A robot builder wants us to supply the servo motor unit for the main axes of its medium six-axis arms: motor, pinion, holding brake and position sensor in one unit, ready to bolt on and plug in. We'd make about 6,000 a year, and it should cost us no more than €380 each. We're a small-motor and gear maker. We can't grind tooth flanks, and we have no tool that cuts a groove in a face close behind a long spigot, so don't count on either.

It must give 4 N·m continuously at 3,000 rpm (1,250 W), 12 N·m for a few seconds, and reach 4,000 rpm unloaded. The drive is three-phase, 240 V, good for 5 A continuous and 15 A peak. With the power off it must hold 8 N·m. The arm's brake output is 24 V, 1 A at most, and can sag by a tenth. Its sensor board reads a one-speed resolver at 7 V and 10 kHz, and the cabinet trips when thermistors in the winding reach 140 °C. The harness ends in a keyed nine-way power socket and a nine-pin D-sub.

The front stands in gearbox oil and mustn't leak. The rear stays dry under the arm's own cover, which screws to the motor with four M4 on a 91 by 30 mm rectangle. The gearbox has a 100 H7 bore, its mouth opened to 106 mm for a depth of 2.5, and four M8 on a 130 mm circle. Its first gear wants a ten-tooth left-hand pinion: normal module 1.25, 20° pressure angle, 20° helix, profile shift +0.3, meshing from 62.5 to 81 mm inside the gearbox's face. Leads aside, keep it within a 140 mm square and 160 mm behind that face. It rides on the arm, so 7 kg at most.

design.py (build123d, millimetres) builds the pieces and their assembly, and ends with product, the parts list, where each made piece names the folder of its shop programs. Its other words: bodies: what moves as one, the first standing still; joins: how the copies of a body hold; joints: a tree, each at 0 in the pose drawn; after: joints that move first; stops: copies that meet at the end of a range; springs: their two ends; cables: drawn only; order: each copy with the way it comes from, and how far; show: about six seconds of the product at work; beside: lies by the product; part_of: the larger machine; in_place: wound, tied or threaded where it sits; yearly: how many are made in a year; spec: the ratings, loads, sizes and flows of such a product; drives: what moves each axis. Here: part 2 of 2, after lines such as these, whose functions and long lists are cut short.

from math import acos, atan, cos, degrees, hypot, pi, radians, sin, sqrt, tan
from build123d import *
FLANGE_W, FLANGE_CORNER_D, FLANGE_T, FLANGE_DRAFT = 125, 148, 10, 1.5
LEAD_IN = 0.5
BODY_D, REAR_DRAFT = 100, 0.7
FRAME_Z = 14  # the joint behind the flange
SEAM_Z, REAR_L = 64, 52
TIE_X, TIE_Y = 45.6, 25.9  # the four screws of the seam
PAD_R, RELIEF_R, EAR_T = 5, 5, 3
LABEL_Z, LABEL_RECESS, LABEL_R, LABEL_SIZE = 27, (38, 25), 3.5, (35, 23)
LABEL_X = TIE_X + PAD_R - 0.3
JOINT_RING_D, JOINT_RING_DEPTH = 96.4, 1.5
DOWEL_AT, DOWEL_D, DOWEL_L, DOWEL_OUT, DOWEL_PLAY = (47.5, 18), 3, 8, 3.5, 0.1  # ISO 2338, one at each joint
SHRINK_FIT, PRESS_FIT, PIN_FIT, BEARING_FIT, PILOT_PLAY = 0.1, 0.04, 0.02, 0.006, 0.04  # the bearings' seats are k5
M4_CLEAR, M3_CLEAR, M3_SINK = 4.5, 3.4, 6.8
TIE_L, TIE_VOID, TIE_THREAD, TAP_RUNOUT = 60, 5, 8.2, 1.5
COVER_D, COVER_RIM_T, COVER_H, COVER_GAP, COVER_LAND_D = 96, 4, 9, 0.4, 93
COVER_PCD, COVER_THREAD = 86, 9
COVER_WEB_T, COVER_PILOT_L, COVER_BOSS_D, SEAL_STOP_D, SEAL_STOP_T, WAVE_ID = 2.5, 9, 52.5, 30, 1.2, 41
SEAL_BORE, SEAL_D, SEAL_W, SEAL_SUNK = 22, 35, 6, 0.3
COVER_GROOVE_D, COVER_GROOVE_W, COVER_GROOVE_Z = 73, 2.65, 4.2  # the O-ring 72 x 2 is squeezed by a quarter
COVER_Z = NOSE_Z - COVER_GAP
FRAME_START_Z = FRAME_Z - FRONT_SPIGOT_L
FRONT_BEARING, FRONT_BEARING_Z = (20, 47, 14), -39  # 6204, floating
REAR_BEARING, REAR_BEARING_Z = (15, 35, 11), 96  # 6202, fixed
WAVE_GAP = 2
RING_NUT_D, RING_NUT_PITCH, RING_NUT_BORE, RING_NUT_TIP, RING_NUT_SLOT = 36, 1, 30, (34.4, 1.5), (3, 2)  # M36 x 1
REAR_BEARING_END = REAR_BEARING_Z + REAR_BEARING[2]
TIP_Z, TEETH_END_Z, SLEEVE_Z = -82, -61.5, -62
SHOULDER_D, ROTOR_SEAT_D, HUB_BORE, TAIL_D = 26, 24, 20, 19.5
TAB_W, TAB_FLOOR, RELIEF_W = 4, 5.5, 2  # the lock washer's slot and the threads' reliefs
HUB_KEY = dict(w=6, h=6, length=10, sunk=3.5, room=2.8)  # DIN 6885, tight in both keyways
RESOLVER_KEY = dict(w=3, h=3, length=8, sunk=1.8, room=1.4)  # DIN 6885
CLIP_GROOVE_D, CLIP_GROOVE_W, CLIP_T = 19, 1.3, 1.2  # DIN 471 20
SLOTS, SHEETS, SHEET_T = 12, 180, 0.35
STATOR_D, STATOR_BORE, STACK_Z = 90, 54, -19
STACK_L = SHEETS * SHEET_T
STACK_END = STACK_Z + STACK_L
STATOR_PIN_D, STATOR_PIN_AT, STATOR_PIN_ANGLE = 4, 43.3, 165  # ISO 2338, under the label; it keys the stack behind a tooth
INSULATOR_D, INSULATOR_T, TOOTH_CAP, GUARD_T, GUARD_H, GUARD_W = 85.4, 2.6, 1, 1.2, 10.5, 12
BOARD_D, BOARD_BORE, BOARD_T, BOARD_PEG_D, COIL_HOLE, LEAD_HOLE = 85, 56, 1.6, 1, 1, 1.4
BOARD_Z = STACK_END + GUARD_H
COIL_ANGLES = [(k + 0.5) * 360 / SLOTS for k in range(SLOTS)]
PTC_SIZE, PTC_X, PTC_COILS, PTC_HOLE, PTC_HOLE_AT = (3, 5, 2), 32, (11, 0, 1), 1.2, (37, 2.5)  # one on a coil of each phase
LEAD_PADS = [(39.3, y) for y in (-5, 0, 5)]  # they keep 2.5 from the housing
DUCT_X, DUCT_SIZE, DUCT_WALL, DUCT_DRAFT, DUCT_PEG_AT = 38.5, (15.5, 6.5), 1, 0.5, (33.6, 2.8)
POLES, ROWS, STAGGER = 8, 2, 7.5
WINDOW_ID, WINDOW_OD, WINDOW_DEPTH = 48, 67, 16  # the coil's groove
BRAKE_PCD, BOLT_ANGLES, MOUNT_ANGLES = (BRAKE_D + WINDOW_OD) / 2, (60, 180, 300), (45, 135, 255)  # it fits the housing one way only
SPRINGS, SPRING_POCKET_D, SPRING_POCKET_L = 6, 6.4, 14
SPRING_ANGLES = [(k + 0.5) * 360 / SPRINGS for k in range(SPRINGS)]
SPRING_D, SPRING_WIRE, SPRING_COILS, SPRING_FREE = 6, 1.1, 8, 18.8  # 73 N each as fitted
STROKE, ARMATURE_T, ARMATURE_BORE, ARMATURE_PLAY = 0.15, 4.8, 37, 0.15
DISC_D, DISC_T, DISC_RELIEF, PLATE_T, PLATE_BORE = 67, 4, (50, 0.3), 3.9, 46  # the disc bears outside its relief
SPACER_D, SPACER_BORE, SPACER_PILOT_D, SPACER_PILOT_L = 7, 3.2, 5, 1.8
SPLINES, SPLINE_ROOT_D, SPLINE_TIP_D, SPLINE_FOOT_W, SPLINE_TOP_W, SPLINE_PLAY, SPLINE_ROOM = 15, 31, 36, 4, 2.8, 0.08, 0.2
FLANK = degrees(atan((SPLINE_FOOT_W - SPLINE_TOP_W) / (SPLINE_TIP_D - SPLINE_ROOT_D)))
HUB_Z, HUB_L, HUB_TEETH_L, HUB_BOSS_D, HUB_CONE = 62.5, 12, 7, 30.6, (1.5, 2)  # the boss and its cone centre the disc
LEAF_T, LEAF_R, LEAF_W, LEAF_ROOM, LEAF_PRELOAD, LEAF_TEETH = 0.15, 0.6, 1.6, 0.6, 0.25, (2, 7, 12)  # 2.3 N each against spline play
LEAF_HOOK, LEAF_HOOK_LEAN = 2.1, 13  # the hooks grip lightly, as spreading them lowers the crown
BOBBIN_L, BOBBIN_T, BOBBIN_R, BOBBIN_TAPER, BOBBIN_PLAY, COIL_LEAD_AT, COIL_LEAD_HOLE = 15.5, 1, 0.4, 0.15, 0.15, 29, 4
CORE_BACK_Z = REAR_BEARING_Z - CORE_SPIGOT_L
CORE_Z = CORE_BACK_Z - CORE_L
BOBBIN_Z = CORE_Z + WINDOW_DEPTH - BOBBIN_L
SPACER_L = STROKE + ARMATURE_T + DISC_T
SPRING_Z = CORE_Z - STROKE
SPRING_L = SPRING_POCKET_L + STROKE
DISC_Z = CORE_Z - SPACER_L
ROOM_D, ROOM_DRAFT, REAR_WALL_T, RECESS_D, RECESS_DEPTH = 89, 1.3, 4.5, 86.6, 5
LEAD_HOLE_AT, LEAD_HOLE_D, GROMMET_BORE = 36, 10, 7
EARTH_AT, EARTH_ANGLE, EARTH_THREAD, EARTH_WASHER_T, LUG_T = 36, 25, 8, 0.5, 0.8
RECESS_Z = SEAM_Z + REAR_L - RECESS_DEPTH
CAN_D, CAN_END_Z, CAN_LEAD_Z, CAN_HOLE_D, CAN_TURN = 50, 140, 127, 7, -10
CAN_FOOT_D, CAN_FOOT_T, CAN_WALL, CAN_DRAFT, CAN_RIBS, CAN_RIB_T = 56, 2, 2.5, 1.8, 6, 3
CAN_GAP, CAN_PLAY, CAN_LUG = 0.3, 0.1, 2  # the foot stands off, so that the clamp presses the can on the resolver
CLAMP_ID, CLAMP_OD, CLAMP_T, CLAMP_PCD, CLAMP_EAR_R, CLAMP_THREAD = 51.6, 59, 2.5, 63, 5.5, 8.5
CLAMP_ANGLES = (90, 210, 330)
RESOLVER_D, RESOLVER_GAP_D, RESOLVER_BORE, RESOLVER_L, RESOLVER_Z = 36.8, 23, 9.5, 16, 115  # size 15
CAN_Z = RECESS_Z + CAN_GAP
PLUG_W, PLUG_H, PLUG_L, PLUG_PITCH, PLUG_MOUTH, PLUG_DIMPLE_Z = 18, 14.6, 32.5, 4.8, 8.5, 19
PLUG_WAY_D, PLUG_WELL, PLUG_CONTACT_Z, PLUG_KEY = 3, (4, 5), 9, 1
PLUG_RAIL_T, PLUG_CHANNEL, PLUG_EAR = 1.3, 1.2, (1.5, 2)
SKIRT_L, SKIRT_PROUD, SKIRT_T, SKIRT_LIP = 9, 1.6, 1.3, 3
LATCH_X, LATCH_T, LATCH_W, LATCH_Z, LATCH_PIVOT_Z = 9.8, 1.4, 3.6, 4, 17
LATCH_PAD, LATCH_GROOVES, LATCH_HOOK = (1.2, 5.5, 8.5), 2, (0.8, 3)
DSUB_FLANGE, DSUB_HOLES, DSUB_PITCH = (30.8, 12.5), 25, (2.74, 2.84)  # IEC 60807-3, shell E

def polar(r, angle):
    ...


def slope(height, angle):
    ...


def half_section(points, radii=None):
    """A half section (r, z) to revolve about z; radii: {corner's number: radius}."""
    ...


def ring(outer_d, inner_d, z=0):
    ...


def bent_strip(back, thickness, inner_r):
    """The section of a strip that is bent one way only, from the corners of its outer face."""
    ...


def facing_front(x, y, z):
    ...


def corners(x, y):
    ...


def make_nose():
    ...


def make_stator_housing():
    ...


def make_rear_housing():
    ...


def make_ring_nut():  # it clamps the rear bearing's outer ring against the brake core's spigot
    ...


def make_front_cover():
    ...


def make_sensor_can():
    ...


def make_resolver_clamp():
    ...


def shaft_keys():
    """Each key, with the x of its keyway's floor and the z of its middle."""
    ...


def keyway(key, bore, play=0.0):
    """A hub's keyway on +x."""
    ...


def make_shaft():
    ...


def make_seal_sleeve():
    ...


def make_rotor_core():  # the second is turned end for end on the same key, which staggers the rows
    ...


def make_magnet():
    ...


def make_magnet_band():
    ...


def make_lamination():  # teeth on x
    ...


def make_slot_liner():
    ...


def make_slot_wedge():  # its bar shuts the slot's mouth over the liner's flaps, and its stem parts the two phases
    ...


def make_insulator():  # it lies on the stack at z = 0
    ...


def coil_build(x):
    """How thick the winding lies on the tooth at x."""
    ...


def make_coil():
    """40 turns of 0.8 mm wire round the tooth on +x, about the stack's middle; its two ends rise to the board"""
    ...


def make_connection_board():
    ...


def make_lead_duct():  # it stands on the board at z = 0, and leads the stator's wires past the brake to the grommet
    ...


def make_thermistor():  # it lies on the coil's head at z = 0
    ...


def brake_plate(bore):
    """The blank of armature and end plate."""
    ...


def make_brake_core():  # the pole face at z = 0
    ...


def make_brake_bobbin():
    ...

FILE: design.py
def make_brake_coil():  # 740 turns of 0.315 mm wire, 30 ohms
    with BuildPart() as coil:
        extrude(ring(WINDOW_OD - 0.8, WINDOW_ID + 2 * (BOBBIN_PLAY + BOBBIN_T)), BOBBIN_L - 2 * BOBBIN_T)
        fillet(coil.edges().filter_by(GeomType.CIRCLE), BOBBIN_R)
    return coil.part


def make_brake_spring():
    with BuildPart() as spring:
        extrude(ring(SPRING_D, SPRING_D - 2 * SPRING_WIRE), SPRING_L)
    return spring.part


def spacer_notch(angle, stock=0.0):
    with BuildSketch() as notch:
        with PolarLocations((BRAKE_PCD + SPACER_D) / 2, 1, angle):
            SlotCenterToCenter(SPACER_D, SPACER_D + ARMATURE_PLAY - 2 * stock)
    return notch.sketch


def make_armature():  # its notches slide on the spacers and take the torque
    with BuildPart() as armature:
        extrude(brake_plate(ARMATURE_BORE), ARMATURE_T)
        for angle in BOLT_ANGLES:
            extrude(spacer_notch(angle), ARMATURE_T, mode=Mode.SUBTRACT)
    return armature.part


def make_end_plate():
    with BuildPart() as plate:
        extrude(brake_plate(PLATE_BORE), PLATE_T)
        with Locations(*[facing_front(*polar(BRAKE_PCD / 2, a), 0) for a in BOLT_ANGLES]):
            CounterSinkHole(M3_CLEAR / 2, M3_SINK / 2, PLATE_T, 90)
    return plate.part


def spacer_outline():
    """The spacer's outside (r, z); its pilot stands in the core."""
    pilot, end = (SPACER_PILOT_D - PILOT_PLAY) / 2, SPACER_L + SPACER_PILOT_L
    return [(pilot - 0.3, end), (pilot, end - 0.3), (pilot, SPACER_L), (SPACER_D / 2, SPACER_L), (SPACER_D / 2, 0)]


def make_spacer():
    with BuildPart() as spacer:
        revolve(half_section([(SPACER_BORE / 2, SPACER_L + SPACER_PILOT_L), *spacer_outline(), (SPACER_BORE / 2, 0)]), Axis.Z)
    return spacer.part


def spline_outline(play=0.0, room=0.0, thinned=()):
    """The hub's teeth, or with play across them and room at tip and root the disc's; teeth that carry a leaf spring are thinned on one flank."""
    root, tip = SPLINE_ROOT_D / 2 + room, SPLINE_TIP_D / 2 + room
    foot, top = ((width + play) / 2 - slope(room, FLANK) for width in (SPLINE_FOOT_W, SPLINE_TOP_W))
    points = [(Rot(0, 0, 360 / SPLINES * k) * Pos(x, y - LEAF_ROOM * (k in thinned and y > 0))).position for k in range(SPLINES)
              for x, y in ((root, -foot), (tip, -top), (tip, top), (root, foot))]
    with BuildSketch() as outline:
        Polygon(*points, align=None)
        fillet(outline.vertices(), 0.4)
    return outline.sketch


def leaf_back():
    """The leaf spring's outer face: x along the tooth from its middle, y off the flank. Its hooks lean in and grip the tooth's ends."""
    end, crown = HUB_TEETH_L / 2 + 0.5, LEAF_ROOM + SPLINE_PLAY + LEAF_PRELOAD
    x, y = polar(LEAF_HOOK, -90 - LEAF_HOOK_LEAN)
    return [(-end - x, LEAF_T + y), (-end, LEAF_T), (0, crown), (end, LEAF_T), (end + x, LEAF_T + y)]


def make_leaf_spring():  # drawn as it springs, into the disc's flank and the tooth's ends
    with BuildPart() as leaf:
        extrude(bent_strip(leaf_back(), LEAF_T, LEAF_R), LEAF_W, (0, 0, 1))
    return leaf.part


def disc_section(stock=0.0):
    """The disc (r, z), alike on both sides: friction ring, relief, and a lead-in to the splines; stock lies on the ring."""
    (relief_d, relief), bore = DISC_RELIEF, SPLINE_ROOT_D / 2
    side = [(DISC_D / 2, -stock), (relief_d / 2 + relief + stock, -stock), (relief_d / 2, relief), (bore + 0.8, relief), (bore, relief + 0.8)]
    return side + [(r, DISC_T - z) for r, z in side[::-1]]


def make_friction_disc():
    with BuildPart() as disc:
        revolve(half_section(disc_section()), Axis.Z)
        extrude(spline_outline(SPLINE_PLAY, SPLINE_ROOM), DISC_T, mode=Mode.SUBTRACT)
    return disc.part


def hub_lead_ins():
    """The cone on the hub's boss and the chamfer on its teeth, each (r, z) from its small end."""
    boss, tip = HUB_BOSS_D / 2, SPLINE_TIP_D / 2
    return [(boss - HUB_CONE[0], HUB_L), (boss, HUB_L - HUB_CONE[1])], [(tip - LEAD_IN, HUB_TEETH_L), (tip + LEAD_IN, HUB_TEETH_L - 2 * LEAD_IN)]


def make_brake_hub():
    with BuildPart() as hub:
        extrude(spline_outline(thinned=LEAF_TEETH), HUB_TEETH_L)
        Cylinder(HUB_BOSS_D / 2, HUB_L, align=(Align.CENTER, Align.CENTER, Align.MIN))
        for small, large in hub_lead_ins():
            revolve(half_section([small, large, (large[0], small[1])]), Axis.Z, mode=Mode.SUBTRACT)
        with Locations(facing_front(0, 0, 0)):
            CounterSinkHole(HUB_BORE / 2, HUB_BORE / 2 + LEAD_IN, HUB_L, 90)
        extrude(keyway(HUB_KEY, HUB_BORE), HUB_L, mode=Mode.SUBTRACT)
    return hub.part


# Bought parts


def make_bearing_ring(size, outer):
    """The outer ring carries the row of balls, drawn as a ring, in the inner ring's raceway"""
    bore, outside, width = size
    split = bore + 0.32 * (outside - bore)
    with BuildPart() as race:
        extrude(ring(outside, split + 0.6) if outer else ring(split, bore), width)
        chamfer(race.edges().filter_by(GeomType.CIRCLE).group_by(SortBy.RADIUS)[-1 if outer else 0], LEAD_IN)
        with Locations((0, 0, width / 2)):
            Torus(split / 2 + 0.1 * width, 0.2 * width + (0 if outer else 0.02), mode=Mode.ADD if outer else Mode.SUBTRACT)
    return race.part


def make_oil_seal():
    """Its open side, with the sprung lip, faces the oil at z = 0."""
    bore, outer = SEAL_BORE / 2, (SEAL_D + PRESS_FIT) / 2
    with BuildPart() as seal:
        revolve(half_section([(outer - 0.3, 0), (outer, 0.5), (outer, SEAL_W), (bore, SEAL_W), (bore, SEAL_W - 0.5), (bore + 1, SEAL_W - 1.5), (bore + 1, 4),
                              (bore, 2), (bore + 0.7, 1), (bore + 2.3, 1), (bore + 2.3, SEAL_W - 1.8), (outer - 1.5, SEAL_W - 1.8), (outer - 1.5, 0)]), Axis.Z)
    return seal.part


def make_wave_washer():  # four waves, drawn 0.15 into both seats
    thickness = 0.5
    rise = (WAVE_GAP + 0.3 - thickness) / 2
    rims = [Edge.make_spline([Vector(*polar(r, a), rise * (1 + cos(radians(4 * a))) - 0.15) for a in range(0, 360, 10)], periodic=True) for r in (WAVE_ID / 2, FRONT_BEARING[1] / 2 - 0.3)]
    with BuildPart() as washer:
        add(Solid.extrude(Face.make_surface_from_curves(*rims), (0, 0, thickness)))
    return washer.part


def make_key(size):
    with BuildPart() as key:
        with BuildSketch(Plane((0, 0, 0), x_dir=(0, 0, 1), z_dir=(1, 0, 0))):
            SlotOverall(size["length"], size["w"])
        extrude(amount=size["h"])
    return key.part


def make_dowel(d):
    with BuildPart() as dowel:
        Cylinder(d / 2, DOWEL_L, align=(Align.CENTER, Align.CENTER, Align.MIN))
        chamfer(dowel.edges().filter_by(GeomType.CIRCLE), 0.1 * d)
    return dowel.part


def make_circlip():
    with BuildPart() as clip:
        with BuildSketch():
            with Locations((0.6, 0)):
                Circle(CLIP_GROOVE_D / 2 + 2)
            with Locations(*[polar(11.5, a) for a in (165, 195)]):
                Circle(2)
                Circle(1, mode=Mode.SUBTRACT)
            Circle(CLIP_GROOVE_D / 2, mode=Mode.SUBTRACT)
            Rectangle(CLIP_GROOVE_D, 1.8, align=(Align.MAX, Align.CENTER), mode=Mode.SUBTRACT)
        extrude(amount=CLIP_T)
    return clip.part


def make_lock_washer():
    with BuildPart() as washer:
        extrude(ring(21, REAR_BEARING[0] + 0.1), 1)
        with BuildSketch(Plane.XY.offset(0.4)):
            with PolarLocations(12, 11):
                Rectangle(4, 3.5)
        extrude(amount=0.6)
        with Locations((12.5, 0, 1)):
            Box(1, 3.5, 3, align=(Align.CENTER, Align.CENTER, Align.MIN))
        with Locations((TAB_FLOOR + 0.5, 0, 0)):
            Box(2, TAB_W - 0.2, 1, align=(Align.MIN, Align.CENTER, Align.MIN))
    return washer.part


def make_lock_nut():
    with BuildPart() as nut:
        revolve(half_section([(7.5, 0), (10.5, 0), (12.5, 1.1), (12.5, 5), (7.5, 5)]), Axis.Z)
        with PolarLocations(12.5, 4):
            Box(4, 4, 12, mode=Mode.SUBTRACT)
    return nut.part


def make_resolver_stator():  # with a notch in its rear rim
    with BuildPart() as stator:
        extrude(ring(RESOLVER_D, RESOLVER_GAP_D + 0.6), RESOLVER_L)
        chamfer(stator.edges().filter_by(GeomType.CIRCLE).group_by(SortBy.RADIUS)[-1], 0.3)
        with Locations((RESOLVER_D / 2, 0, RESOLVER_L)):
            Box(4.6, CAN_RIB_T + 0.2, 2 * CAN_LUG + 1, mode=Mode.SUBTRACT)
    return stator.part


def make_resolver_rotor():
    with BuildPart() as rotor:
        extrude(ring(RESOLVER_GAP_D, RESOLVER_BORE), RESOLVER_L)
        extrude(keyway(RESOLVER_KEY, RESOLVER_BORE), RESOLVER_L, mode=Mode.SUBTRACT)
    return rotor.part


def make_cap_screw(d, length):
    head_d, key = {3: (5.5, 2.5), 4: (7, 3)}[d]
    with BuildPart() as screw:
        revolve(half_section([(0, -length), (0.38 * d, -length), (d / 2, 0.12 * d - length), (d / 2, 0), (head_d / 2, 0), (head_d / 2, 0.9 * d),
                              (head_d / 2 - 0.1 * d, d), (0, d)]), Axis.Z)
        with BuildSketch(Plane.XY.offset(d)):
            RegularPolygon(key / 2, 6, major_radius=False)
        extrude(amount=-0.55 * d, mode=Mode.SUBTRACT)
    return screw.part


def make_countersunk_screw(length):  # M3
    with BuildPart() as screw:
        revolve(half_section([(0, -length), (1.2, -length), (1.5, 0.3 - length), (1.5, -1.86), (3.36, 0), (0, 0)]), Axis.Z)
        with BuildSketch():
            RegularPolygon(1, 6, major_radius=False)
        extrude(amount=-1.32, mode=Mode.SUBTRACT)
    return screw.part


def make_thin_nut():
    with BuildPart() as nut:
        with BuildSketch():
            RegularPolygon(6.5, 6, major_radius=False)
        extrude(amount=4)
        revolve(half_section([(4, 0), (6.5, 0), (7.6, 0.8), (7.6, 3.2), (6.5, 4), (4, 4)]), Axis.Z, mode=Mode.INTERSECT)
    return nut.part


def make_grommet(hole_d, bore, wall):
    """The wall lies from z = 0 to its thickness"""
    hole, lip = hole_d / 2, hole_d / 2 + 1.2
    with BuildPart() as grommet:
        revolve(half_section([(bore / 2, -1.2), (lip, -1.2), (lip, 0), (hole, 0), (hole, wall), (lip, wall), (lip, wall + 1.2), (bore / 2, wall + 1.2)],
                             {1: 0.8, 6: 0.8}), Axis.Z)
    return grommet.part


def make_earth_washer():  # its teeth, drawn flat, bite into the housing and lock the screw
    with BuildPart() as washer:
        with BuildSketch():
            add(ring(8, 4.3))
            with PolarLocations(4, 11):
                Rectangle(1.6, 0.5, mode=Mode.SUBTRACT)
        extrude(amount=EARTH_WASHER_T)
    return washer.part


def make_earth_lug():  # its crimp barrel is bent up
    with BuildPart() as lug:
        with BuildSketch():
            Circle(4)
            Rectangle(7.5, 3.4, align=(Align.MIN, Align.CENTER))
            Circle(2.15, mode=Mode.SUBTRACT)
        extrude(amount=LUG_T)
        with Locations((6.5, 0, 0)):
            Cylinder(1.6, 6, align=(Align.CENTER, Align.CENTER, Align.MIN))
    return lug.part


PLUG_WAYS = [((col - 1) * PLUG_PITCH, (row - 1) * PLUG_PITCH) for row in range(3) for col in range(3)]
DSUB_WAYS = [((k - 2) * DSUB_PITCH[0], DSUB_PITCH[1] / 2) for k in range(5)] + [((k - 1.5) * DSUB_PITCH[0], -DSUB_PITCH[1] / 2) for k in range(4)]


def plug_latch():
    """The rocking latch on +x: a ribbed thumb pad at the wires' end, a web that is its pivot, and a hook with a lead-in beside the pins."""
    (pad_h, pad_w, pad_l), (barb, hook_l) = LATCH_PAD, LATCH_HOOK
    floor, back, catch, crest = PLUG_W / 2 - PLUG_CHANNEL, LATCH_X + LATCH_T, PLUG_L - hook_l, LATCH_Z + pad_l / 2
    with BuildPart() as latch:
        with BuildSketch(Plane.XZ):
            Polygon((LATCH_X, LATCH_Z), (back, LATCH_Z), (back, PLUG_L - LEAD_IN), (back - LEAD_IN, PLUG_L), (LATCH_X + 0.2, PLUG_L),
                    (LATCH_X - barb, catch + barb), (LATCH_X - barb, catch), (LATCH_X, catch), align=None)
            with Locations((floor, LATCH_PIVOT_Z)):
                Rectangle(back - floor, LATCH_T, align=(Align.MIN, Align.CENTER))
        extrude(amount=LATCH_W / 2, both=True)
        with BuildSketch(Plane.XZ):
            Polygon((LATCH_X, LATCH_Z), (back, LATCH_Z), (back + pad_h, crest), (back + pad_h, LATCH_Z + pad_l), (LATCH_X, LATCH_Z + pad_l), align=None)
            with Locations((back + pad_h, crest + pad_l / 4)), GridLocations(0, LATCH_T, 1, LATCH_GROOVES):
                Circle(0.3, mode=Mode.SUBTRACT)
        extrude(amount=pad_w / 2, both=True)
    return latch.part


def make_power_plug():
    """The wires enter at z = 0. The pins stand free between two skirts, with a latch in a shallow channel in each side."""
    face, skirt, (ear_w, ear_l), (well_w, well_l) = PLUG_L - PLUG_MOUTH, PLUG_H / 2 + SKIRT_PROUD, PLUG_EAR, PLUG_WELL
    with BuildPart() as plug:
        with BuildSketch():
            Rectangle(PLUG_W, PLUG_H)
        extrude(amount=face)
        with BuildSketch(Plane.XY.offset(PLUG_L - SKIRT_L)):
            RectangleRounded(PLUG_W, 2 * skirt, 0.5)
        extrude(amount=SKIRT_L)
        with BuildSketch(Plane.XY.offset(face)):
            Rectangle(PLUG_W - 2 * SKIRT_T, 2 * (skirt - SKIRT_T))
            Rectangle(PLUG_W + 1, 2 * (skirt - SKIRT_LIP))
        extrude(amount=PLUG_MOUTH, mode=Mode.SUBTRACT)
        # A rib under the upper skirt keys the plug
        with BuildSketch(Plane.XY.offset(face)):
            with Locations((PLUG_PITCH / 2, skirt - SKIRT_T)):
                Rectangle(PLUG_KEY, 2 * PLUG_KEY)
        extrude(amount=PLUG_MOUTH - PLUG_KEY)
        # Each latch lies in a channel between two rails, which end in ears
        with BuildSketch():
            with GridLocations(PLUG_W, 0, 2, 1):
                Rectangle(2 * PLUG_CHANNEL, PLUG_H - 2 * PLUG_RAIL_T)
        extrude(amount=face, mode=Mode.SUBTRACT)
        with BuildSketch():
            with GridLocations(PLUG_W + ear_w, PLUG_H - PLUG_RAIL_T, 2, 2):
                Rectangle(ear_w, PLUG_RAIL_T)
        extrude(amount=ear_l)
        with PolarLocations(0, 2):
            add(plug_latch())
        # A dimple in each broad face, and the contacts' ways, each with a square well for its wire
        with Locations((0, 0, PLUG_DIMPLE_Z)), GridLocations(0, PLUG_H, 1, 2):
            Cylinder(0.8, 0.6, rotation=(90, 0, 0), mode=Mode.SUBTRACT)
        with Locations(*PLUG_WAYS):
            Hole(PLUG_WAY_D / 2)
            Box(well_w, well_w, 2 * well_l, mode=Mode.SUBTRACT)
    return plug.part


def make_contact(barrel_d, barrel_l, pin_d, pin_l):
    with BuildPart() as contact:
        revolve(half_section([(0, 0), (barrel_d / 2, 0), (barrel_d / 2, barrel_l), (pin_d / 2, barrel_l), (pin_d / 2, barrel_l + pin_l), (0, barrel_l + pin_l)],
                             {4: 0.4 * pin_d}), Axis.Z)
    return contact.part


def d_shape(grow):
    with BuildSketch() as outline:
        Trapezoid(17.7 + 2.4 * grow, 8.3 + 2 * grow, 80, rotation=180)
        fillet(outline.vertices(), 2.3 + grow)
    return outline.sketch


def make_signal_shell():
    """The flange lies at z = 0 and the shell opens toward +z."""
    with BuildPart() as shell:
        with BuildSketch():
            RectangleRounded(*DSUB_FLANGE, 1)
            with GridLocations(DSUB_HOLES, 0, 2, 1):
                Circle(1.55, mode=Mode.SUBTRACT)
        extrude(amount=0.8)
        extrude(d_shape(0.4), 6.6, (0, 0, 1))
        extrude(d_shape(1), 3.5, (0, 0, -1))
        fillet(shell.faces().sort_by(Axis.Z)[0].edges(), 0.8)
        extrude(d_shape(0), 7, both=True, mode=Mode.SUBTRACT)
    return shell.part


def make_signal_insert():
    with BuildPart() as insert:
        extrude(d_shape(0), 9, (0, 0, -1))
        with Locations(*DSUB_WAYS):
            Hole(1.05)
    return insert.part


def make_cable_tie():
    with BuildPart() as tie:
        extrude(ring(5.8, 4.2), 1.2, both=True)
        with Locations((0, 3.8, 0)):
            Box(3.4, 3, 3.6)
    return tie.part


def make_label(width, height, radius):
    with BuildPart() as label:
        with BuildSketch():
            RectangleRounded(width, height, radius)
        extrude(amount=0.2)
    return label.part


def make_o_ring(bore, cord):
    with BuildPart() as o_ring:
        Torus((bore + cord) / 2, cord / 2)
    return o_ring.part


FLANGE_FOOT = FLANGE_W / 2 - slope(FLANGE_T, FLANGE_DRAFT) - 0.1
LEAN = degrees(atan((FLANGE_FOOT - BODY_D / 2 + slope(REAR_L, REAR_DRAFT)) / (SEAM_Z + REAR_L - FLANGE_T)))
MOTOR = Pos(FLANGE_T, 0, 0) * Rot(0, LEAN, 0) * Pos(-FLANGE_T, 0, FLANGE_FOOT) * Location(Plane((0, 0, 0), x_dir=(0, 1, 0), z_dir=(1, 0, 0)))
POWER_PLUG = Location(Plane((200, 49.5, 29.5), x_dir=(0.91, 0.1, -0.41), z_dir=(-0.14, -0.84, -0.52)))
SIGNAL_PLUG = Location(Plane((185, -58.5, 9.5), x_dir=(-0.79, 0.57, 0.23), z_dir=(0.57, 0.79, 0)))
LEAF_SEAT = Pos(SPLINE_TIP_D / 2, SPLINE_TOP_W / 2 - LEAF_ROOM, HUB_TEETH_L / 2) * Rot(0, 0, -FLANK) * Pos(-LEAD_IN, 0, 0) * Rot(0, -90, 0)
DISC_TURN = degrees(SPLINE_PLAY / SPLINE_TIP_D)  # the leaf springs hold the disc on one flank
PTC_SEATS = [MOTOR * Rot(0, 0, COIL_ANGLES[k]) * Pos(PTC_X, 0, STACK_END + INSULATOR_T + TOOTH_CAP + coil_build(PTC_X)) * Rot(0, -180 / SLOTS, 0) for k in PTC_COILS]
CAN_EXIT = MOTOR * Pos(0, 0, CAN_LEAD_Z) * Rot(0, 0, CAN_TURN) * Rot(0, -90, 0)
EARTH_LUG = MOTOR * Pos(*polar(EARTH_AT, EARTH_ANGLE), RECESS_Z + EARTH_WASHER_T) * Rot(0, 0, EARTH_ANGLE - 100)
POWER_SLEEVE = [MOTOR * Pos(LEAD_HOLE_AT, 0, 132), MOTOR * Pos(42, 5, 163) * Rot(5, 25, 0)]
SIGNAL_SLEEVE = [Location(Plane((138, -36, 50), x_dir=(5, 4, 0), z_dir=(4, -5, -4))), Location(Plane((165, -73, 14), x_dir=(3, 2, 0), z_dir=(4, -6, -7)))]
POWER_WAYS = {"U": 0, "V": 3, "W": 6, "earth": 2, "brake +": 7, "brake -": 4, "PTC 1": 8, "PTC 2": 5}
SIGNAL_WAYS = {"R1": 2, "R2": 3, "S1": 4, "S3": 6, "S2": 7, "S4": 8}


def on_axis(z, angle=0):
    return MOTOR * Pos(0, 0, z) * Rot(0, 0, angle)


def at(x, y, z, frame=MOTOR):
    return list((frame * Pos(x, y, z)).position)


def way(x, y, z, frame=MOTOR):
    return list(((frame * Pos(x, y, z)).position - frame.position).normalized())


if __name__ == "__main__":
    lamination, liner, wedge, insulator, coil = make_lamination(), make_slot_liner(), make_slot_wedge(), make_insulator(), make_coil()
    rotor_core, magnet, spring, spacer, leaf = make_rotor_core(), make_magnet(), make_brake_spring(), make_spacer(), make_leaf_spring()
    cover_screw, tie_screw, mount_screw, clamp_screw = make_cap_screw(4, 12), make_cap_screw(4, TIE_L), make_cap_screw(4, 25), make_cap_screw(3, 12)
    plate_screw, power_pin, signal_pin = make_countersunk_screw(20), make_contact(PLUG_WAY_D, 15, 1.6, 8.2), make_contact(2.1, 7, 1, 5.5)
    dowel, joint_ring, thermistor = make_dowel(DOWEL_D), make_o_ring(90, 2), make_thermistor()
    rotor_key, hub_key, resolver_key = (on_axis(z) * Pos(floor, 0) * make_key(key) for key, floor, z in shaft_keys())
    flip = Rot(180, 0, 0)
    rows = [on_axis(STACK_Z), on_axis(STACK_END) * flip]
    assembly = Compound(children=[
        on_axis(0) * make_stator_housing(),  # Stator housing-1
        on_axis(SEAM_Z) * make_rear_housing(),  # Rear housing-1
        *[on_axis(z) * joint_ring for z in (FRAME_START_Z - JOINT_RING_DEPTH / 2, SEAM_Z + JOINT_RING_DEPTH / 2)],  # Housing O-ring
        *[MOTOR * Pos(*DOWEL_AT, z) * dowel for z in (FRAME_Z - DOWEL_OUT, SEAM_Z + DOWEL_OUT - DOWEL_L)],  # Housing dowel
        on_axis(LABEL_Z, STATOR_PIN_ANGLE) * Pos(STATOR_PIN_AT, 0) * Rot(0, 90, 0) * make_dowel(STATOR_PIN_D),  # Stator pin-1
        *[MOTOR * Pos(x, y, SEAM_Z + EAR_T) * tie_screw for x, y in corners(TIE_X, TIE_Y)],  # Housing screw
        on_axis(0) * make_nose(),  # Nose-1
        on_axis(COVER_Z + COVER_GROOVE_Z + COVER_GROOVE_W / 2) * make_o_ring(72, 2),  # Cover O-ring-1
        on_axis(COVER_Z) * make_front_cover(),  # Front cover-1
        *[on_axis(COVER_Z - COVER_RIM_T, 120 * k) * Pos(COVER_PCD / 2, 0) * flip * cover_screw for k in range(3)],  # Cover screw
        on_axis(COVER_Z - COVER_H + SEAL_SUNK) * make_oil_seal(),  # Oil seal-1
        on_axis(FRONT_BEARING_Z - WAVE_GAP) * make_wave_washer(),  # Wave washer-1
        on_axis(FRONT_BEARING_Z) * make_bearing_ring(FRONT_BEARING, True),  # Front bearing outer ring-1
        on_axis(FRONT_BEARING_Z) * make_bearing_ring(FRONT_BEARING, False),  # Front bearing inner ring-1
        on_axis(REAR_BEARING_Z) * make_bearing_ring(REAR_BEARING, True),  # Rear bearing outer ring-1
        on_axis(REAR_BEARING_Z) * make_bearing_ring(REAR_BEARING, False),  # Rear bearing inner ring-1
        on_axis(REAR_BEARING_END) * make_ring_nut(),  # Ring nut-1
        *[on_axis(STACK_Z + k * SHEET_T, COIL_ANGLES[0]) * lamination for k in range(SHEETS)],  # Stator lamination
        *[on_axis(STACK_Z - INSULATOR_T, 360 / SLOTS * k) * liner for k in range(SLOTS)],  # Slot liner
        on_axis(STACK_Z, COIL_ANGLES[0]) * flip * insulator,  # End insulator-1
        on_axis(STACK_END, COIL_ANGLES[0]) * insulator,  # End insulator-2
        *[on_axis(STACK_Z + STACK_L / 2, a) * coil for a in COIL_ANGLES],  # Stator coil
        *[on_axis(STACK_Z - INSULATOR_T, 360 / SLOTS * k) * wedge for k in range(SLOTS)],  # Slot wedge
        *[seat * thermistor for seat in PTC_SEATS],  # Thermistor
        on_axis(BOARD_Z) * make_connection_board(),  # Connection board-1
        on_axis(BOARD_Z + BOARD_T) * make_lead_duct(),  # Lead duct-1
        on_axis(0) * make_shaft(),  # Pinion shaft-1
        on_axis(SLEEVE_Z) * make_seal_sleeve(),  # Seal sleeve-1
        rotor_key,  # Rotor key-1
        *[row * rotor_core for row in rows],  # Rotor core
        *[row * Rot(0, 0, 360 / POLES * k - STAGGER / 2) * magnet for row in rows for k in range(POLES)],  # Rotor magnet
        on_axis(STACK_Z) * make_magnet_band(),  # Magnet band-1
        hub_key,  # Hub key-1
        on_axis(HUB_Z) * make_brake_hub(),  # Brake hub-1
        *[on_axis(HUB_Z, 360 / SPLINES * k) * LEAF_SEAT * leaf for k in LEAF_TEETH],  # Hub leaf spring
        on_axis(HUB_Z + HUB_L) * make_circlip(),  # Hub circlip-1
        on_axis(CORE_Z) * make_brake_core(),  # Brake core-1
        on_axis(BOBBIN_Z) * make_brake_bobbin(),  # Brake bobbin-1
        on_axis(BOBBIN_Z + BOBBIN_T) * make_brake_coil(),  # Brake coil-1
        *[on_axis(SPRING_Z, a) * Pos(BRAKE_PCD / 2, 0) * spring for a in SPRING_ANGLES],  # Brake spring
        on_axis(DISC_Z + DISC_T) * make_armature(),  # Armature-1
        on_axis(DISC_Z, DISC_TURN) * make_friction_disc(),  # Friction disc-1
        *[on_axis(DISC_Z, a) * Pos(BRAKE_PCD / 2, 0) * spacer for a in BOLT_ANGLES],  # Brake spacer

        on_axis(DISC_Z - PLATE_T) * make_end_plate(),  # Brake end plate-1
        *[on_axis(DISC_Z - PLATE_T, a) * Pos(BRAKE_PCD / 2, 0) * flip * plate_screw for a in BOLT_ANGLES],  # End plate screw
        *[on_axis(RECESS_Z, a) * Pos(BRAKE_PCD / 2, 0) * mount_screw for a in MOUNT_ANGLES],  # Brake screw
        on_axis(REAR_BEARING_END) * make_lock_washer(),  # Lock washer-1
        on_axis(REAR_BEARING_END + 1) * make_lock_nut(),  # Bearing nut-1
        resolver_key,  # Resolver key-1
        on_axis(RESOLVER_Z) * make_resolver_rotor(),  # Resolver rotor-1
        on_axis(RESOLVER_Z + RESOLVER_L) * make_thin_nut(),  # Resolver nut-1
        on_axis(RESOLVER_Z, CAN_TURN) * make_resolver_stator(),  # Resolver stator-1
        on_axis(CAN_Z, CAN_TURN) * make_sensor_can(),  # Sensor can-1
        on_axis(CAN_Z + CAN_FOOT_T) * make_resolver_clamp(),  # Resolver clamp-1
        *[on_axis(CAN_Z + CAN_FOOT_T + CLAMP_T, a) * Pos(CLAMP_PCD / 2, 0) * clamp_screw for a in CLAMP_ANGLES],  # Clamp screw
        on_axis(RECESS_Z - REAR_WALL_T) * Pos(LEAD_HOLE_AT, 0) * make_grommet(LEAD_HOLE_D, GROMMET_BORE, REAR_WALL_T),  # Power grommet-1
        CAN_EXIT * Pos(0, 0, CAN_D / 2 - 3.3) * make_grommet(CAN_HOLE_D, 4.5, 3.3),  # Signal grommet-1
        EARTH_LUG * make_earth_lug(),  # Earth lug-1
        EARTH_LUG * Pos(0, 0, -EARTH_WASHER_T) * make_earth_washer(),  # Earth washer-1
        EARTH_LUG * Pos(0, 0, LUG_T) * make_cap_screw(4, 8),  # Earth screw-1
        POWER_PLUG * make_power_plug(),  # Power plug-1
        *[POWER_PLUG * Pos(*PLUG_WAYS[k], PLUG_CONTACT_Z) * power_pin for k in POWER_WAYS.values()],  # Power contact
        SIGNAL_PLUG * make_signal_shell(),  # Signal plug shell-1
        SIGNAL_PLUG * make_signal_insert(),  # Signal plug insert-1
        *[SIGNAL_PLUG * Pos(*DSUB_WAYS[k], -7) * signal_pin for k in SIGNAL_WAYS.values()],  # Signal contact
        CAN_EXIT * Pos(0.4, 0, 29) * make_cable_tie(),  # Cable tie-1
        MOTOR * Location(Plane((-LABEL_X, 0, LABEL_Z), x_dir=(0, 1, 0), z_dir=(-1, 0, 0))) * make_label(*LABEL_SIZE, 2),  # Rating label-1
        Pos(-35.5, -84.5, 0) * make_label(23, 22, 0.3),  # Shock label-1
        Pos(3.5, -108, 0) * make_label(38, 66, 0.3),  # Heat label-1
        Pos(92, -115, 1.5) * make_o_ring(107, 3),  # Flange O-ring-1
    ])


def copies(piece, count):
    return [f"{piece}-{k + 1}" for k in range(count)]


def made(folder, material, finish, **more):
    return {"folder": folder, "material": material, "finish": finish, **more}


def bought(name, finish, material, grams, **more):
    return {"bought": name, "finish": finish, "material": material, "grams": grams, **more}


def put(names, direction, travel):
    return {"put": [names] if isinstance(names, str) else names, "from": direction, "travel": travel}


def thread(male, d, pitch, start, end):
    return {"male": male, "d": d, "pitch": pitch, "from": list(start), "to": list(end)}


def lead(d, colour, *stations):
    return {"d": d, "finish": f"{colour} plastic", "through": [["frame", point, heading] for point, heading in stations]}


def station(x, y, z, heading=(0, 0, 1), frame=MOTOR):
    return at(x, y, z, frame), way(*heading, frame)


def power_lead(name, d, colour, inside, x, y, loop):
    """From inside the motor through the grommet and the sleeve, at x, y from their middle, and round to its contact."""
    u, v = PLUG_WAYS[POWER_WAYS[name]]
    sleeve = [station(x, y, 0, frame=frame) for frame in POWER_SLEEVE]
    return lead(d, colour, *inside, *sleeve, loop, station(u, v, 0, frame=POWER_PLUG), station(u, v, PLUG_CONTACT_Z, frame=POWER_PLUG))


def duct_mouth(x, y):
    return station(DUCT_X + x, y, CORE_BACK_Z)


def through_wall(x, y):
    return [station(LEAD_HOLE_AT + x, y, RECESS_Z - REAR_WALL_T - 1), station(LEAD_HOLE_AT + x, y, RECESS_Z + 2)]


def phase_lead(name, colour, pad, x, y, loop):
    return power_lead(name, 2, colour, [station(*pad, BOARD_Z + BOARD_T), duct_mouth(0.5, 0.7 * pad[1]), *through_wall(x, y)], x, y, loop)


def brake_lead(name, y, loop):
    coil_end = [station(COIL_LEAD_AT, y, CORE_Z + WINDOW_DEPTH - BOBBIN_T), station(COIL_LEAD_AT, y, CORE_BACK_Z)]
    return power_lead(name, 1.1, "#1d62c4", coil_end + through_wall(-2.4, y), -2.4, y, loop)


def bead_end(k, side, out, x=0):
    """Where a wire leaves (out = 1) or enters (-1) a thermistor, at its end toward side."""
    return station(x, side * PTC_SIZE[1] / 2, PTC_SIZE[2] / 2, (0, side * out, 0), PTC_SEATS[k])


def thermistor_lead(name, bead, side, x, y, loop):
    hole = (PTC_HOLE_AT[0], side * PTC_HOLE_AT[1])
    board = [station(*hole, BOARD_Z), station(*hole, BOARD_Z + BOARD_T)]
    return power_lead(name, 0.8, "black", [*bead, *board, duct_mouth(-1.2, side * 1.7), *through_wall(x, y)], x, y, loop)


def resolver_lead(name, colour):
    k = list(SIGNAL_WAYS).index(name)
    x, y = polar(1.2, 60 * k)
    u, v = DSUB_WAYS[SIGNAL_WAYS[name]]
    can = [station(x, y, z, frame=CAN_EXIT) for z in (RESOLVER_D / 2, CAN_D / 2 + 1.5)]
    sleeve = [station(x, y, 0, frame=frame) for frame in SIGNAL_SLEEVE]
    return lead(1.1, colour, *can, *sleeve, station(u, v, -9, frame=SIGNAL_PLUG), station(u, v, -7, frame=SIGNAL_PLUG))


REARWARD, FORWARD, AWAY, NEAR, UP = way(0, 0, 1), way(0, 0, -1), way(1, 0, 0), way(-1, 0, 0), [0, 0, 1]
WHITE = "#e4e6e0 paint"
SHEET_NAMES, COILS, LINERS = copies("Stator lamination", SHEETS), copies("Stator coil", SLOTS), copies("Slot liner", SLOTS)
MAGNETS, BRAKE_SPRINGS = copies("Rotor magnet", POLES * ROWS), copies("Brake spring", SPRINGS)
POWER_CONTACTS, SIGNAL_CONTACTS = copies("Power contact", len(POWER_WAYS)), copies("Signal contact", len(SIGNAL_WAYS))
LEAVES, WEDGES, THERMISTORS = copies("Hub leaf spring", len(LEAF_TEETH)), copies("Slot wedge", SLOTS), copies("Thermistor", len(PTC_COILS))
FREE_SHEETS = int((FRAME_START_Z + LEAD_IN - STACK_Z) / SHEET_T)  # those that stand out of the stator housing, into the nose
RING_NUT_END = RESOLVER_Z - REAR_BEARING_END
LOOSE = ["Shock label-1", "Heat label-1", "Flange O-ring-1"]

product = {
    "name": "Robot axis servo motor with pinion, brake and resolver",
    "yearly": 6000,
    "part_of": "industrial robot arm",
    "pieces": {
        "Stator housing": made("stator_housing", "aluminium 6063-T6", WHITE),
        "Rear housing": made("rear_housing", "aluminium A380", WHITE,
                             threads=[thread(False, RING_NUT_D, RING_NUT_PITCH, (0, 0, RESOLVER_Z - SEAM_Z), (0, 0, REAR_BEARING_END - SEAM_Z))]),
        "Nose": made("nose", "aluminium A380", "#d9d9d6 aluminium"),
        "Ring nut": made("ring_nut", "free-cutting steel 11SMnPb30", "blackened steel",
                         threads=[thread(True, RING_NUT_D, RING_NUT_PITCH, (0, 0, RING_NUT_TIP[1]), (0, 0, RING_NUT_END))]),
        "Front cover": made("front_cover", "aluminium A380", "aluminium"),
        "Stator lamination": made("stator_lamination", "electrical steel M270-35A", "steel"),
        "Slot liner": made("slot_liner", "PPSU", "#e3d3a0 plastic", flexible=True),
        "Slot wedge": made("slot_wedge", "PPSU", "#c79a3c plastic"),
        "End insulator": made("end_insulator", "PPS-GF40", "#b39a6b plastic"),
        "Lead duct": made("lead_duct", "PPS-GF40", "#b39a6b plastic"),
        "Connection board": made("connection_board", "FR4", "green plastic"),
        "Pinion shaft": made("pinion_shaft", "case-hardening steel 16MnCr5", "#6b6253 steel"),
        "Seal sleeve": made("seal_sleeve", "bearing steel 100Cr6", "steel"),
        "Rotor core": made("rotor_core", "sintered steel", "steel"),
        "Brake hub": made("brake_hub", "sintered steel", "steel"),
        "Hub leaf spring": made("hub_leaf_spring", "stainless spring steel 301", "stainless steel", flexible=True),
        "Brake core": made("brake_core", "mild steel S235", "zinc steel"),
        "Brake bobbin": made("brake_bobbin", "PPS-GF40", "black plastic"),
        "Brake spring": made("brake_spring", "spring steel", "steel"),
        "Armature": made("armature", "mild steel S235", "#55575a steel"),
        "Friction disc": made("friction_disc", "bakelite", "#3a332c plastic"),
        "Brake spacer": made("brake_spacer", "free-cutting steel 11SMnPb30", "blackened steel"),
        "Brake end plate": made("brake_end_plate", "mild steel S235", "#55575a steel"),
        "Sensor can": made("sensor_can", "aluminium A380", "#9c9c99 aluminium"),
        "Resolver clamp": made("resolver_clamp", "structural steel S355", "zinc steel"),
        # Coils and band are wound in place from bought wire and tape; each is drawn as the room that it fills
        "Stator coil": bought("enamelled copper winding wire 0.8 mm, grade 2, class 180, 40 turns", "copper", "copper", 31),
        "Brake coil": bought("enamelled copper winding wire 0.315 mm, class 180, 740 turns, brake coil 24 V 19 W", "copper", "copper", 96),
        "Thermistor": bought("PTC thermistor 140 C, one of a triple to DIN 44082", "#2a4d8f plastic", "ceramic", 0.3),
        "Rotor magnet": bought("NdFeB arc magnet N38UH, R26 x R23 x 31.3, 38 degrees", "nickel", "NdFeB", 11.4),
        "Magnet band": bought("glass-fibre banding tape 0.3 mm, epoxy prepreg", "#c9b46a plastic", "glass fibre", 6),
        # Both bearings are sealed and greased for life; their seals and cages aren't drawn
        "Front bearing outer ring": {"bought": "BEARING 6204"},
        "Front bearing inner ring": {"bought": "BEARING 6204"},
        "Rear bearing outer ring": {"bought": "BEARING 6202"},
        "Rear bearing inner ring": {"bought": "BEARING 6202"},
        "Oil seal": bought("double-lip shaft seal 22 x 35 x 6, FKM", "#241f1d rubber", "rubber FKM", 7),
        "Wave washer": bought("wave spring washer 41 x 46.4 x 0.5 for a 47 mm bearing, free height 3, 100 N at 2", "blackened steel", "spring steel", 1.5, flexible=True),
        "Rotor key": bought("parallel key DIN 6885 A 8 x 7 x 63", "steel", "steel C45", 27),
        "Hub key": bought("parallel key DIN 6885 A 6 x 6 x 10", "steel", "steel C45", 2.5),
        "Resolver key": bought("parallel key DIN 6885 A 3 x 3 x 8", "steel", "steel C45", 0.5),
        "Housing dowel": {"bought": "ISO2338 3x8"},
        "Stator pin": {"bought": "ISO2338 4x8"},
        "Hub circlip": bought("circlip DIN 471 20 x 1.2", "blackened steel", "spring steel", 1.3, flexible=True),
        "Lock washer": bought("tab washer MB2", "steel", "steel DC01", 2.5),
        "Bearing nut": bought("slotted lock nut KM2, M15 x 1", "steel", "steel C45", 10, threads=[thread(False, 15, 1, (0, 0, 0), (0, 0, 5))]),
        "Resolver stator": bought("brushless resolver size 15, one speed, 7 V 10 kHz", "steel", "steel", 55),
        "Resolver rotor": bought("brushless resolver size 15, one speed, 7 V 10 kHz", "steel", "steel", 32),
        # The ring nut, the resolver's nut and all screws except the earth screw are set with thread locker, which isn't drawn
        "Resolver nut": {"bought": "ISO4035 M8"},
        "Housing screw": {"bought": "ISO4762 M4x60", "finish": WHITE},
        "Cover screw": {"bought": "ISO4762 M4x12", "finish": "blackened steel"},
        "End plate screw": {"bought": "ISO10642 M3x20", "finish": "blackened steel"},
        "Brake screw": {"bought": "ISO4762 M4x25", "finish": "blackened steel"},
        # The resolver's clamp stands over a gap and presses on the sensor: its three screws are tightened in turn to 0.3 N m, no more
        "Clamp screw": {"bought": "ISO4762 M3x12", "finish": "blackened steel"},
        "Earth screw": {"bought": "ISO4762 M4x8"},
        "Earth washer": bought("serrated lock washer DIN 6798 A 4.3", "zinc steel", "spring steel", 0.1),
        "Earth lug": bought("ring terminal M4, 90 degrees, 0.75 mm2", "tin", "copper", 0.7),
        "Power grommet": bought("rubber grommet 7 x 10 x 4.5", "black rubber", "rubber NBR", 0.5),
        "Signal grommet": bought("rubber grommet 4.5 x 7 x 3.3", "black rubber", "rubber NBR", 0.3),
        "Power plug": bought("rectangular power plug housing, 9 ways, keyed, with pin skirts and two latches, 600 V 13 A", "#262626 plastic", "PA6", 5.5),
        "Power contact": bought("crimp pin contact size 16, 13 A", "gold", "brass", 0.6),
        "Signal plug shell": bought("D-sub plug DE-9, crimp", "#b9cfd6 zinc steel", "steel", 3.5),
        "Signal plug insert": bought("D-sub plug DE-9, crimp", "black plastic", "PBT-GF30", 1.5),
        "Signal contact": bought("D-sub crimp pin contact size 20, 5 A", "gold", "brass", 0.15),
        "Cable tie": bought("cable tie 2.5 mm", "#deded2 plastic", "PA6", 0.1),
        "Rating label": bought("self-adhesive rating label 35 x 23", "#a9b0b5 plastic", "PET", 0.2),
        "Shock label": bought("self-adhesive warning label, electric shock", "#f2c200 plastic", "PET", 0.1),
        "Heat label": bought("self-adhesive warning label, hot surface", "#ececea plastic", "PET", 0.6),
        "Cover O-ring": {"bought": "ORING 72x2", "finish": "black rubber", "material": "rubber FKM"},
        "Housing O-ring": {"bought": "ORING 90x2", "finish": "black rubber", "material": "rubber FKM"},
        "Flange O-ring": {"bought": "ORING 107x3", "finish": "black rubber", "material": "rubber NBR"},
    },
    "bodies": {
        "frame": ["Stator housing-1"],
        # The friction disc turns with the rotor, but floats on the hub's splines by half the armature's stroke
        "rotor": ["Pinion shaft-1", "Seal sleeve-1", "Front bearing inner ring-1", "Rear bearing inner ring-1", *copies("Rotor core", ROWS), *MAGNETS,
                  "Rotor key-1", "Magnet band-1", "Hub key-1", "Brake hub-1", *LEAVES, "Hub circlip-1", "Friction disc-1", "Lock washer-1", "Bearing nut-1",
                  "Resolver key-1", "Resolver rotor-1", "Resolver nut-1"],
        "armature": ["Armature-1"],
    },
    "joins": [
        *[[pin, "Stator housing-1", "press"] for pin in (*copies("Housing dowel", 2), "Stator pin-1")],
        # The laminations are bonded into one stack, and the hot housing is shrunk on its rear half
        *[[sheet, behind, "glue"] for sheet, behind in zip(SHEET_NAMES[:FREE_SHEETS], SHEET_NAMES[1:])],
        *[[sheet, "Stator housing-1", "press"] for sheet in SHEET_NAMES[FREE_SHEETS:]],
        # Varnish binds coils, liners, wedges, insulators, thermistors and duct, and isn't drawn
        *[[piece, liner, "glue"] for pieces in (COILS, WEDGES) for piece, liner in zip(pieces, LINERS)],
        *[[bead, COILS[k], "glue"] for bead, k in zip(THERMISTORS, PTC_COILS)],
        ["Lead duct-1", "Connection board-1", "glue"],
        *[[coil, "Connection board-1", "solder"] for coil in COILS],
        ["Oil seal-1", "Front cover-1", "press"],
        ["Seal sleeve-1", "Pinion shaft-1", "press"],
        ["Front bearing inner ring-1", "Pinion shaft-1", "press"],
        ["Rear bearing inner ring-1", "Pinion shaft-1", "press"],
        *[[core, "Pinion shaft-1", "press"] for core in copies("Rotor core", ROWS)],
        *[[magnet, f"Rotor core-{k // POLES + 1}", "glue"] for k, magnet in enumerate(MAGNETS)],
        ["Magnet band-1", "Rotor magnet-1", "glue"],
        *[[leaf, "Brake hub-1", "clamp"] for leaf in LEAVES],
        ["Hub circlip-1", "Pinion shaft-1", "snap"],
        ["Brake bobbin-1", "Brake core-1", "glue"],  # potted in epoxy
        ["Brake coil-1", "Brake bobbin-1", "glue"],
        ["Power grommet-1", "Rear housing-1", "snap"],
        ["Signal grommet-1", "Sensor can-1", "snap"],
        # The crimped contacts latch in their plugs by lances, which aren't drawn
        *[[contact, "Power plug-1", "press"] for contact in POWER_CONTACTS],
        *[[contact, "Signal plug insert-1", "press"] for contact in SIGNAL_CONTACTS],
        ["Rating label-1", "Stator housing-1", "glue"],
    ],
    "joints": [
        {"name": "brake release", "type": "slide", "on": "frame", "moves": "armature", "at": at(0, 0, CORE_Z), "axis": REARWARD, "range": [0, STROKE]},
        {"name": "shaft", "type": "hinge", "on": "frame", "moves": "rotor", "at": at(0, 0, 0), "axis": REARWARD, "after": {"brake release": STROKE}},
    ],
    "stops": [
        {"joint": "brake release", "at": 0, "between": ["Armature-1", "Friction disc-1"]},
        {"joint": "brake release", "at": STROKE, "between": ["Armature-1", "Brake core-1"]},
    ],
    "springs": [{"copy": spring, "from": ["armature", at(*polar(BRAKE_PCD / 2, a), SPRING_Z)],
                 "to": ["frame", at(*polar(BRAKE_PCD / 2, a), CORE_Z + SPRING_POCKET_L)]} for a, spring in zip(SPRING_ANGLES, BRAKE_SPRINGS)],
    # Motor: 160 turns a phase give 0.96 N m/A: 4 N m at 4.2 A and 3,000 rpm, 12 N m at 13 A, and 4,000 rpm at 232 V unloaded.
    # Brake: six springs press with 440 N, which holds 9 N m on two faces. At 130 C and 21.6 V the coil pulls with 800 N across the
    # new gap of 0.15, and lifts the armature until wear has opened it to 0.25.
    "drives": [
        {"joint": "shaft", "by": ["Stator coil-1", "Rotor magnet-1"], "rated": 4, "peak": 12, "speed": 24000, "brake": True},
    ],
    # All supplies, their fuses and overcurrent trips, the brake's varistor and the stop circuit are in the robot's controller.
    # Phases: its inverter, up to 240 V, 4.2 A (13 A peak); red, white and blue 0.75 mm2 from the power plug to the connection board.
    # Brake: its brake output, 24 V 0.8 A, cut by the emergency stop; two thin blue leads from the power plug to the brake coil.
    # Thermistors: its PTC input, 2.5 V 1 mA; two thin black leads from the power plug, with the three beads in series.
    # Earth: from the power plug to the lug on the rear housing, and on through the body's bare, bolted joints to stack and flange.
    # Resolver: the robot's measuring board, 7 V 50 mA at 10 kHz; three pairs (excitation, sine, cosine) from the D-sub plug.
    "cables": [
        phase_lead("U", "#c3141e", LEAD_PADS[0], 0.8, -2.2, ([187, 59, 38], [0.9, 0.3, -1])),
        phase_lead("V", "white", LEAD_PADS[1], 2.2, 0, ([186, 62, 38], [1, -0.1, -0.5])),
        phase_lead("W", "#1550a8", LEAD_PADS[2], 0.8, 2.2, ([188, 60, 40], [1, -0.1, -0.5])),
        power_lead("earth", 1.8, "#4f9a2e", [station(6.5, 0, 6, frame=EARTH_LUG)], -1.2, 2.2, ([200, 60, 34], [1, -0.6, -0.9])),
        brake_lead("brake +", 0.6, ([199, 54, 40], [1, -0.5, -0.6])),
        brake_lead("brake -", -0.6, ([188, 59, 31], [1, 0, -0.4])),
        thermistor_lead("PTC 1", [bead_end(2, -1, 1, 0.6), station(*polar(37.2, COIL_ANGLES[0]), BOARD_Z - 1, (*polar(1, COIL_ANGLES[0] - 90), -0.1))], 1, -0.4, 0.4, ([207, 59, 33], [1, -0.9, 0.3])),
        thermistor_lead("PTC 2", [bead_end(0, 1, 1, 0.6)], -1, -1.3, -2.1, ([199, 55, 34], [1, 0.1, -0.5])),
        *[lead(0.8, "black", bead_end(k, 1, 1, -0.6), bead_end(k + 1, -1, -1, -0.6)) for k in range(len(PTC_COILS) - 1)],
        lead(7, "#202020", *[station(0, 0, 0, frame=frame) for frame in POWER_SLEEVE]),
        *[resolver_lead(name, colour) for name, colour in zip(SIGNAL_WAYS, ("#e06a1b", "white", "#c3141e", "black", "#f0c419", "#1d62c4"))],
        lead(6.5, "#262626", *[station(0, 0, 0, frame=frame) for frame in SIGNAL_SLEEVE]),
    ],
    # The brake is closed on a mandrel that centres its disc, and slides on the hub by hand and in view, before the rear bearing is pressed on.
    # The rear housing comes last and empty, over the leads that the duct holds in line with its hole.
    # The rotor is magnetised and balanced before it takes the brake, which isn't a step here
    "order": [
        {"group": "stator", "steps": [
            {"put": [SHEET_NAMES[0]]},
            *[put(sheet, REARWARD, 5) for sheet in SHEET_NAMES[1:]],
            put(LINERS, REARWARD, 70),
            put("End insulator-1", FORWARD, 10),
            put("End insulator-2", REARWARD, 10),
            {"put": COILS, "in_place": "wound"},
            put(WEDGES, REARWARD, 80),
            put(THERMISTORS, REARWARD, 10),
            put("Connection board-1", REARWARD, 10),
            put("Lead duct-1", REARWARD, 10)]},
        {"group": "frame", "steps": [
            {"put": ["Stator housing-1"]},
            put("Stator pin-1", way(*polar(1, STATOR_PIN_ANGLE), 0), 12),
            put("Housing dowel-1", FORWARD, 10),
            put("Housing dowel-2", REARWARD, 10),
            put("@stator", FORWARD, 90),
            put("Housing O-ring-1", FORWARD, 50),
            put("Housing O-ring-2", REARWARD, 35)]},
        {"group": "brake winding", "steps": [{"put": ["Brake bobbin-1"]}, {"put": ["Brake coil-1"], "in_place": "wound"}]},
        {"group": "brake", "steps": [
            {"put": ["Brake core-1"]},
            put("@brake winding", FORWARD, 20),
            put(BRAKE_SPRINGS, FORWARD, 20),
            put(copies("Brake spacer", 3), FORWARD, 15),
            put("Armature-1", FORWARD, 15),
            put("Friction disc-1", FORWARD, 15),
            put("Brake end plate-1", FORWARD, 15),
            put(copies("End plate screw", 3), FORWARD, 25)]},
        {"group": "rotor", "steps": [
            {"put": ["Pinion shaft-1"]},
            put("Rotor key-1", AWAY, 20),
            put("Rotor core-1", REARWARD, 160),
            put("Rotor core-2", REARWARD, 130),
            put(MAGNETS[:POLES], FORWARD, 70),
            put(MAGNETS[POLES:], REARWARD, 70),
            {"put": ["Magnet band-1"], "in_place": "wound"},
            put(["Front bearing outer ring-1", "Front bearing inner ring-1"], FORWARD, 60),
            put("Seal sleeve-1", FORWARD, 40),
            put("Hub key-1", AWAY, 20),
            put("Brake hub-1", REARWARD, 80),
            put("Hub circlip-1", REARWARD, 70),
            *[put(leaf, way(*polar(1, 360 / SPLINES * k - FLANK), 0), 10) for leaf, k in zip(LEAVES, LEAF_TEETH)],
            put("@brake", REARWARD, 80),
            put(["Rear bearing outer ring-1", "Rear bearing inner ring-1"], REARWARD, 45),
            put("Lock washer-1", REARWARD, 35),
            put("Bearing nut-1", REARWARD, 35),
            put("Resolver key-1", AWAY, 20)]},
        {"group": "cover", "steps": [
            {"put": ["Front cover-1"]},
            put("Oil seal-1", FORWARD, 10),
            put("Wave washer-1", REARWARD, 20),
            put("Cover O-ring-1", REARWARD, 20)]},
        {"group": "power plug", "steps": [{"put": ["Power plug-1"]}, put(POWER_CONTACTS, way(0, 0, -1, POWER_PLUG), 35)]},
        {"group": "signal plug", "steps": [{"put": ["Signal plug shell-1", "Signal plug insert-1"]}, put(SIGNAL_CONTACTS, way(0, 0, -1, SIGNAL_PLUG), 16)]},
        {"put": ["Nose-1"]},
        put("@cover", FORWARD, 30),
        put(copies("Cover screw", 3), FORWARD, 20),
        put("@frame", REARWARD, 50),
        put("@rotor", REARWARD, 180),
        put("Rear housing-1", REARWARD, 80),
        put(copies("Housing screw", 4), REARWARD, 115),
        put(copies("Brake screw", 3), REARWARD, 35),
        put("Ring nut-1", REARWARD, 35),
        put("Power grommet-1", REARWARD, 15),
        put("Resolver rotor-1", REARWARD, 25),
        put("Resolver nut-1", REARWARD, 10),
        put("Resolver stator-1", REARWARD, 25),
        put("Sensor can-1", REARWARD, 30),
        put("Resolver clamp-1", REARWARD, 32),
        put(copies("Clamp screw", 3), REARWARD, 40),
        put("Signal grommet-1", way(0, 0, 1, CAN_EXIT), 10),
        put("Earth washer-1", REARWARD, 32),
        put("Earth lug-1", REARWARD, 32),
        put("Earth screw-1", REARWARD, 35),
        put("@power plug", UP, 60),
        put("@signal plug", UP, 60),
        {"put": ["Cable tie-1"], "in_place": "tied"},
        put("Rating label-1", NEAR, 20),
        put(LOOSE, UP, 20),
    ],
    "show": [
        {"move": {"brake release": STROKE}, "seconds": 0.5},
        {"move": {"shaft": 1080}, "seconds": 2.5},
        {"move": {"shaft": 0}, "seconds": 2.5},
        {"move": {"brake release": 0}, "seconds": 0.5},
    ],
    "beside": LOOSE,
    "spec": {
        "grams": 6000,  # an estimate
        "volts": 240, "watts": 1250,
        "mates": [["Nose-1", "PCD 130"]],
        "loads": [{"joint": "shaft", "newton_metres": 12}, {"on": "Pinion shaft-1", "newtons": 1800, "way": AWAY, "at": at(0, 0, (TIP_Z + SLEEVE_Z) / 2)}],
    },
}
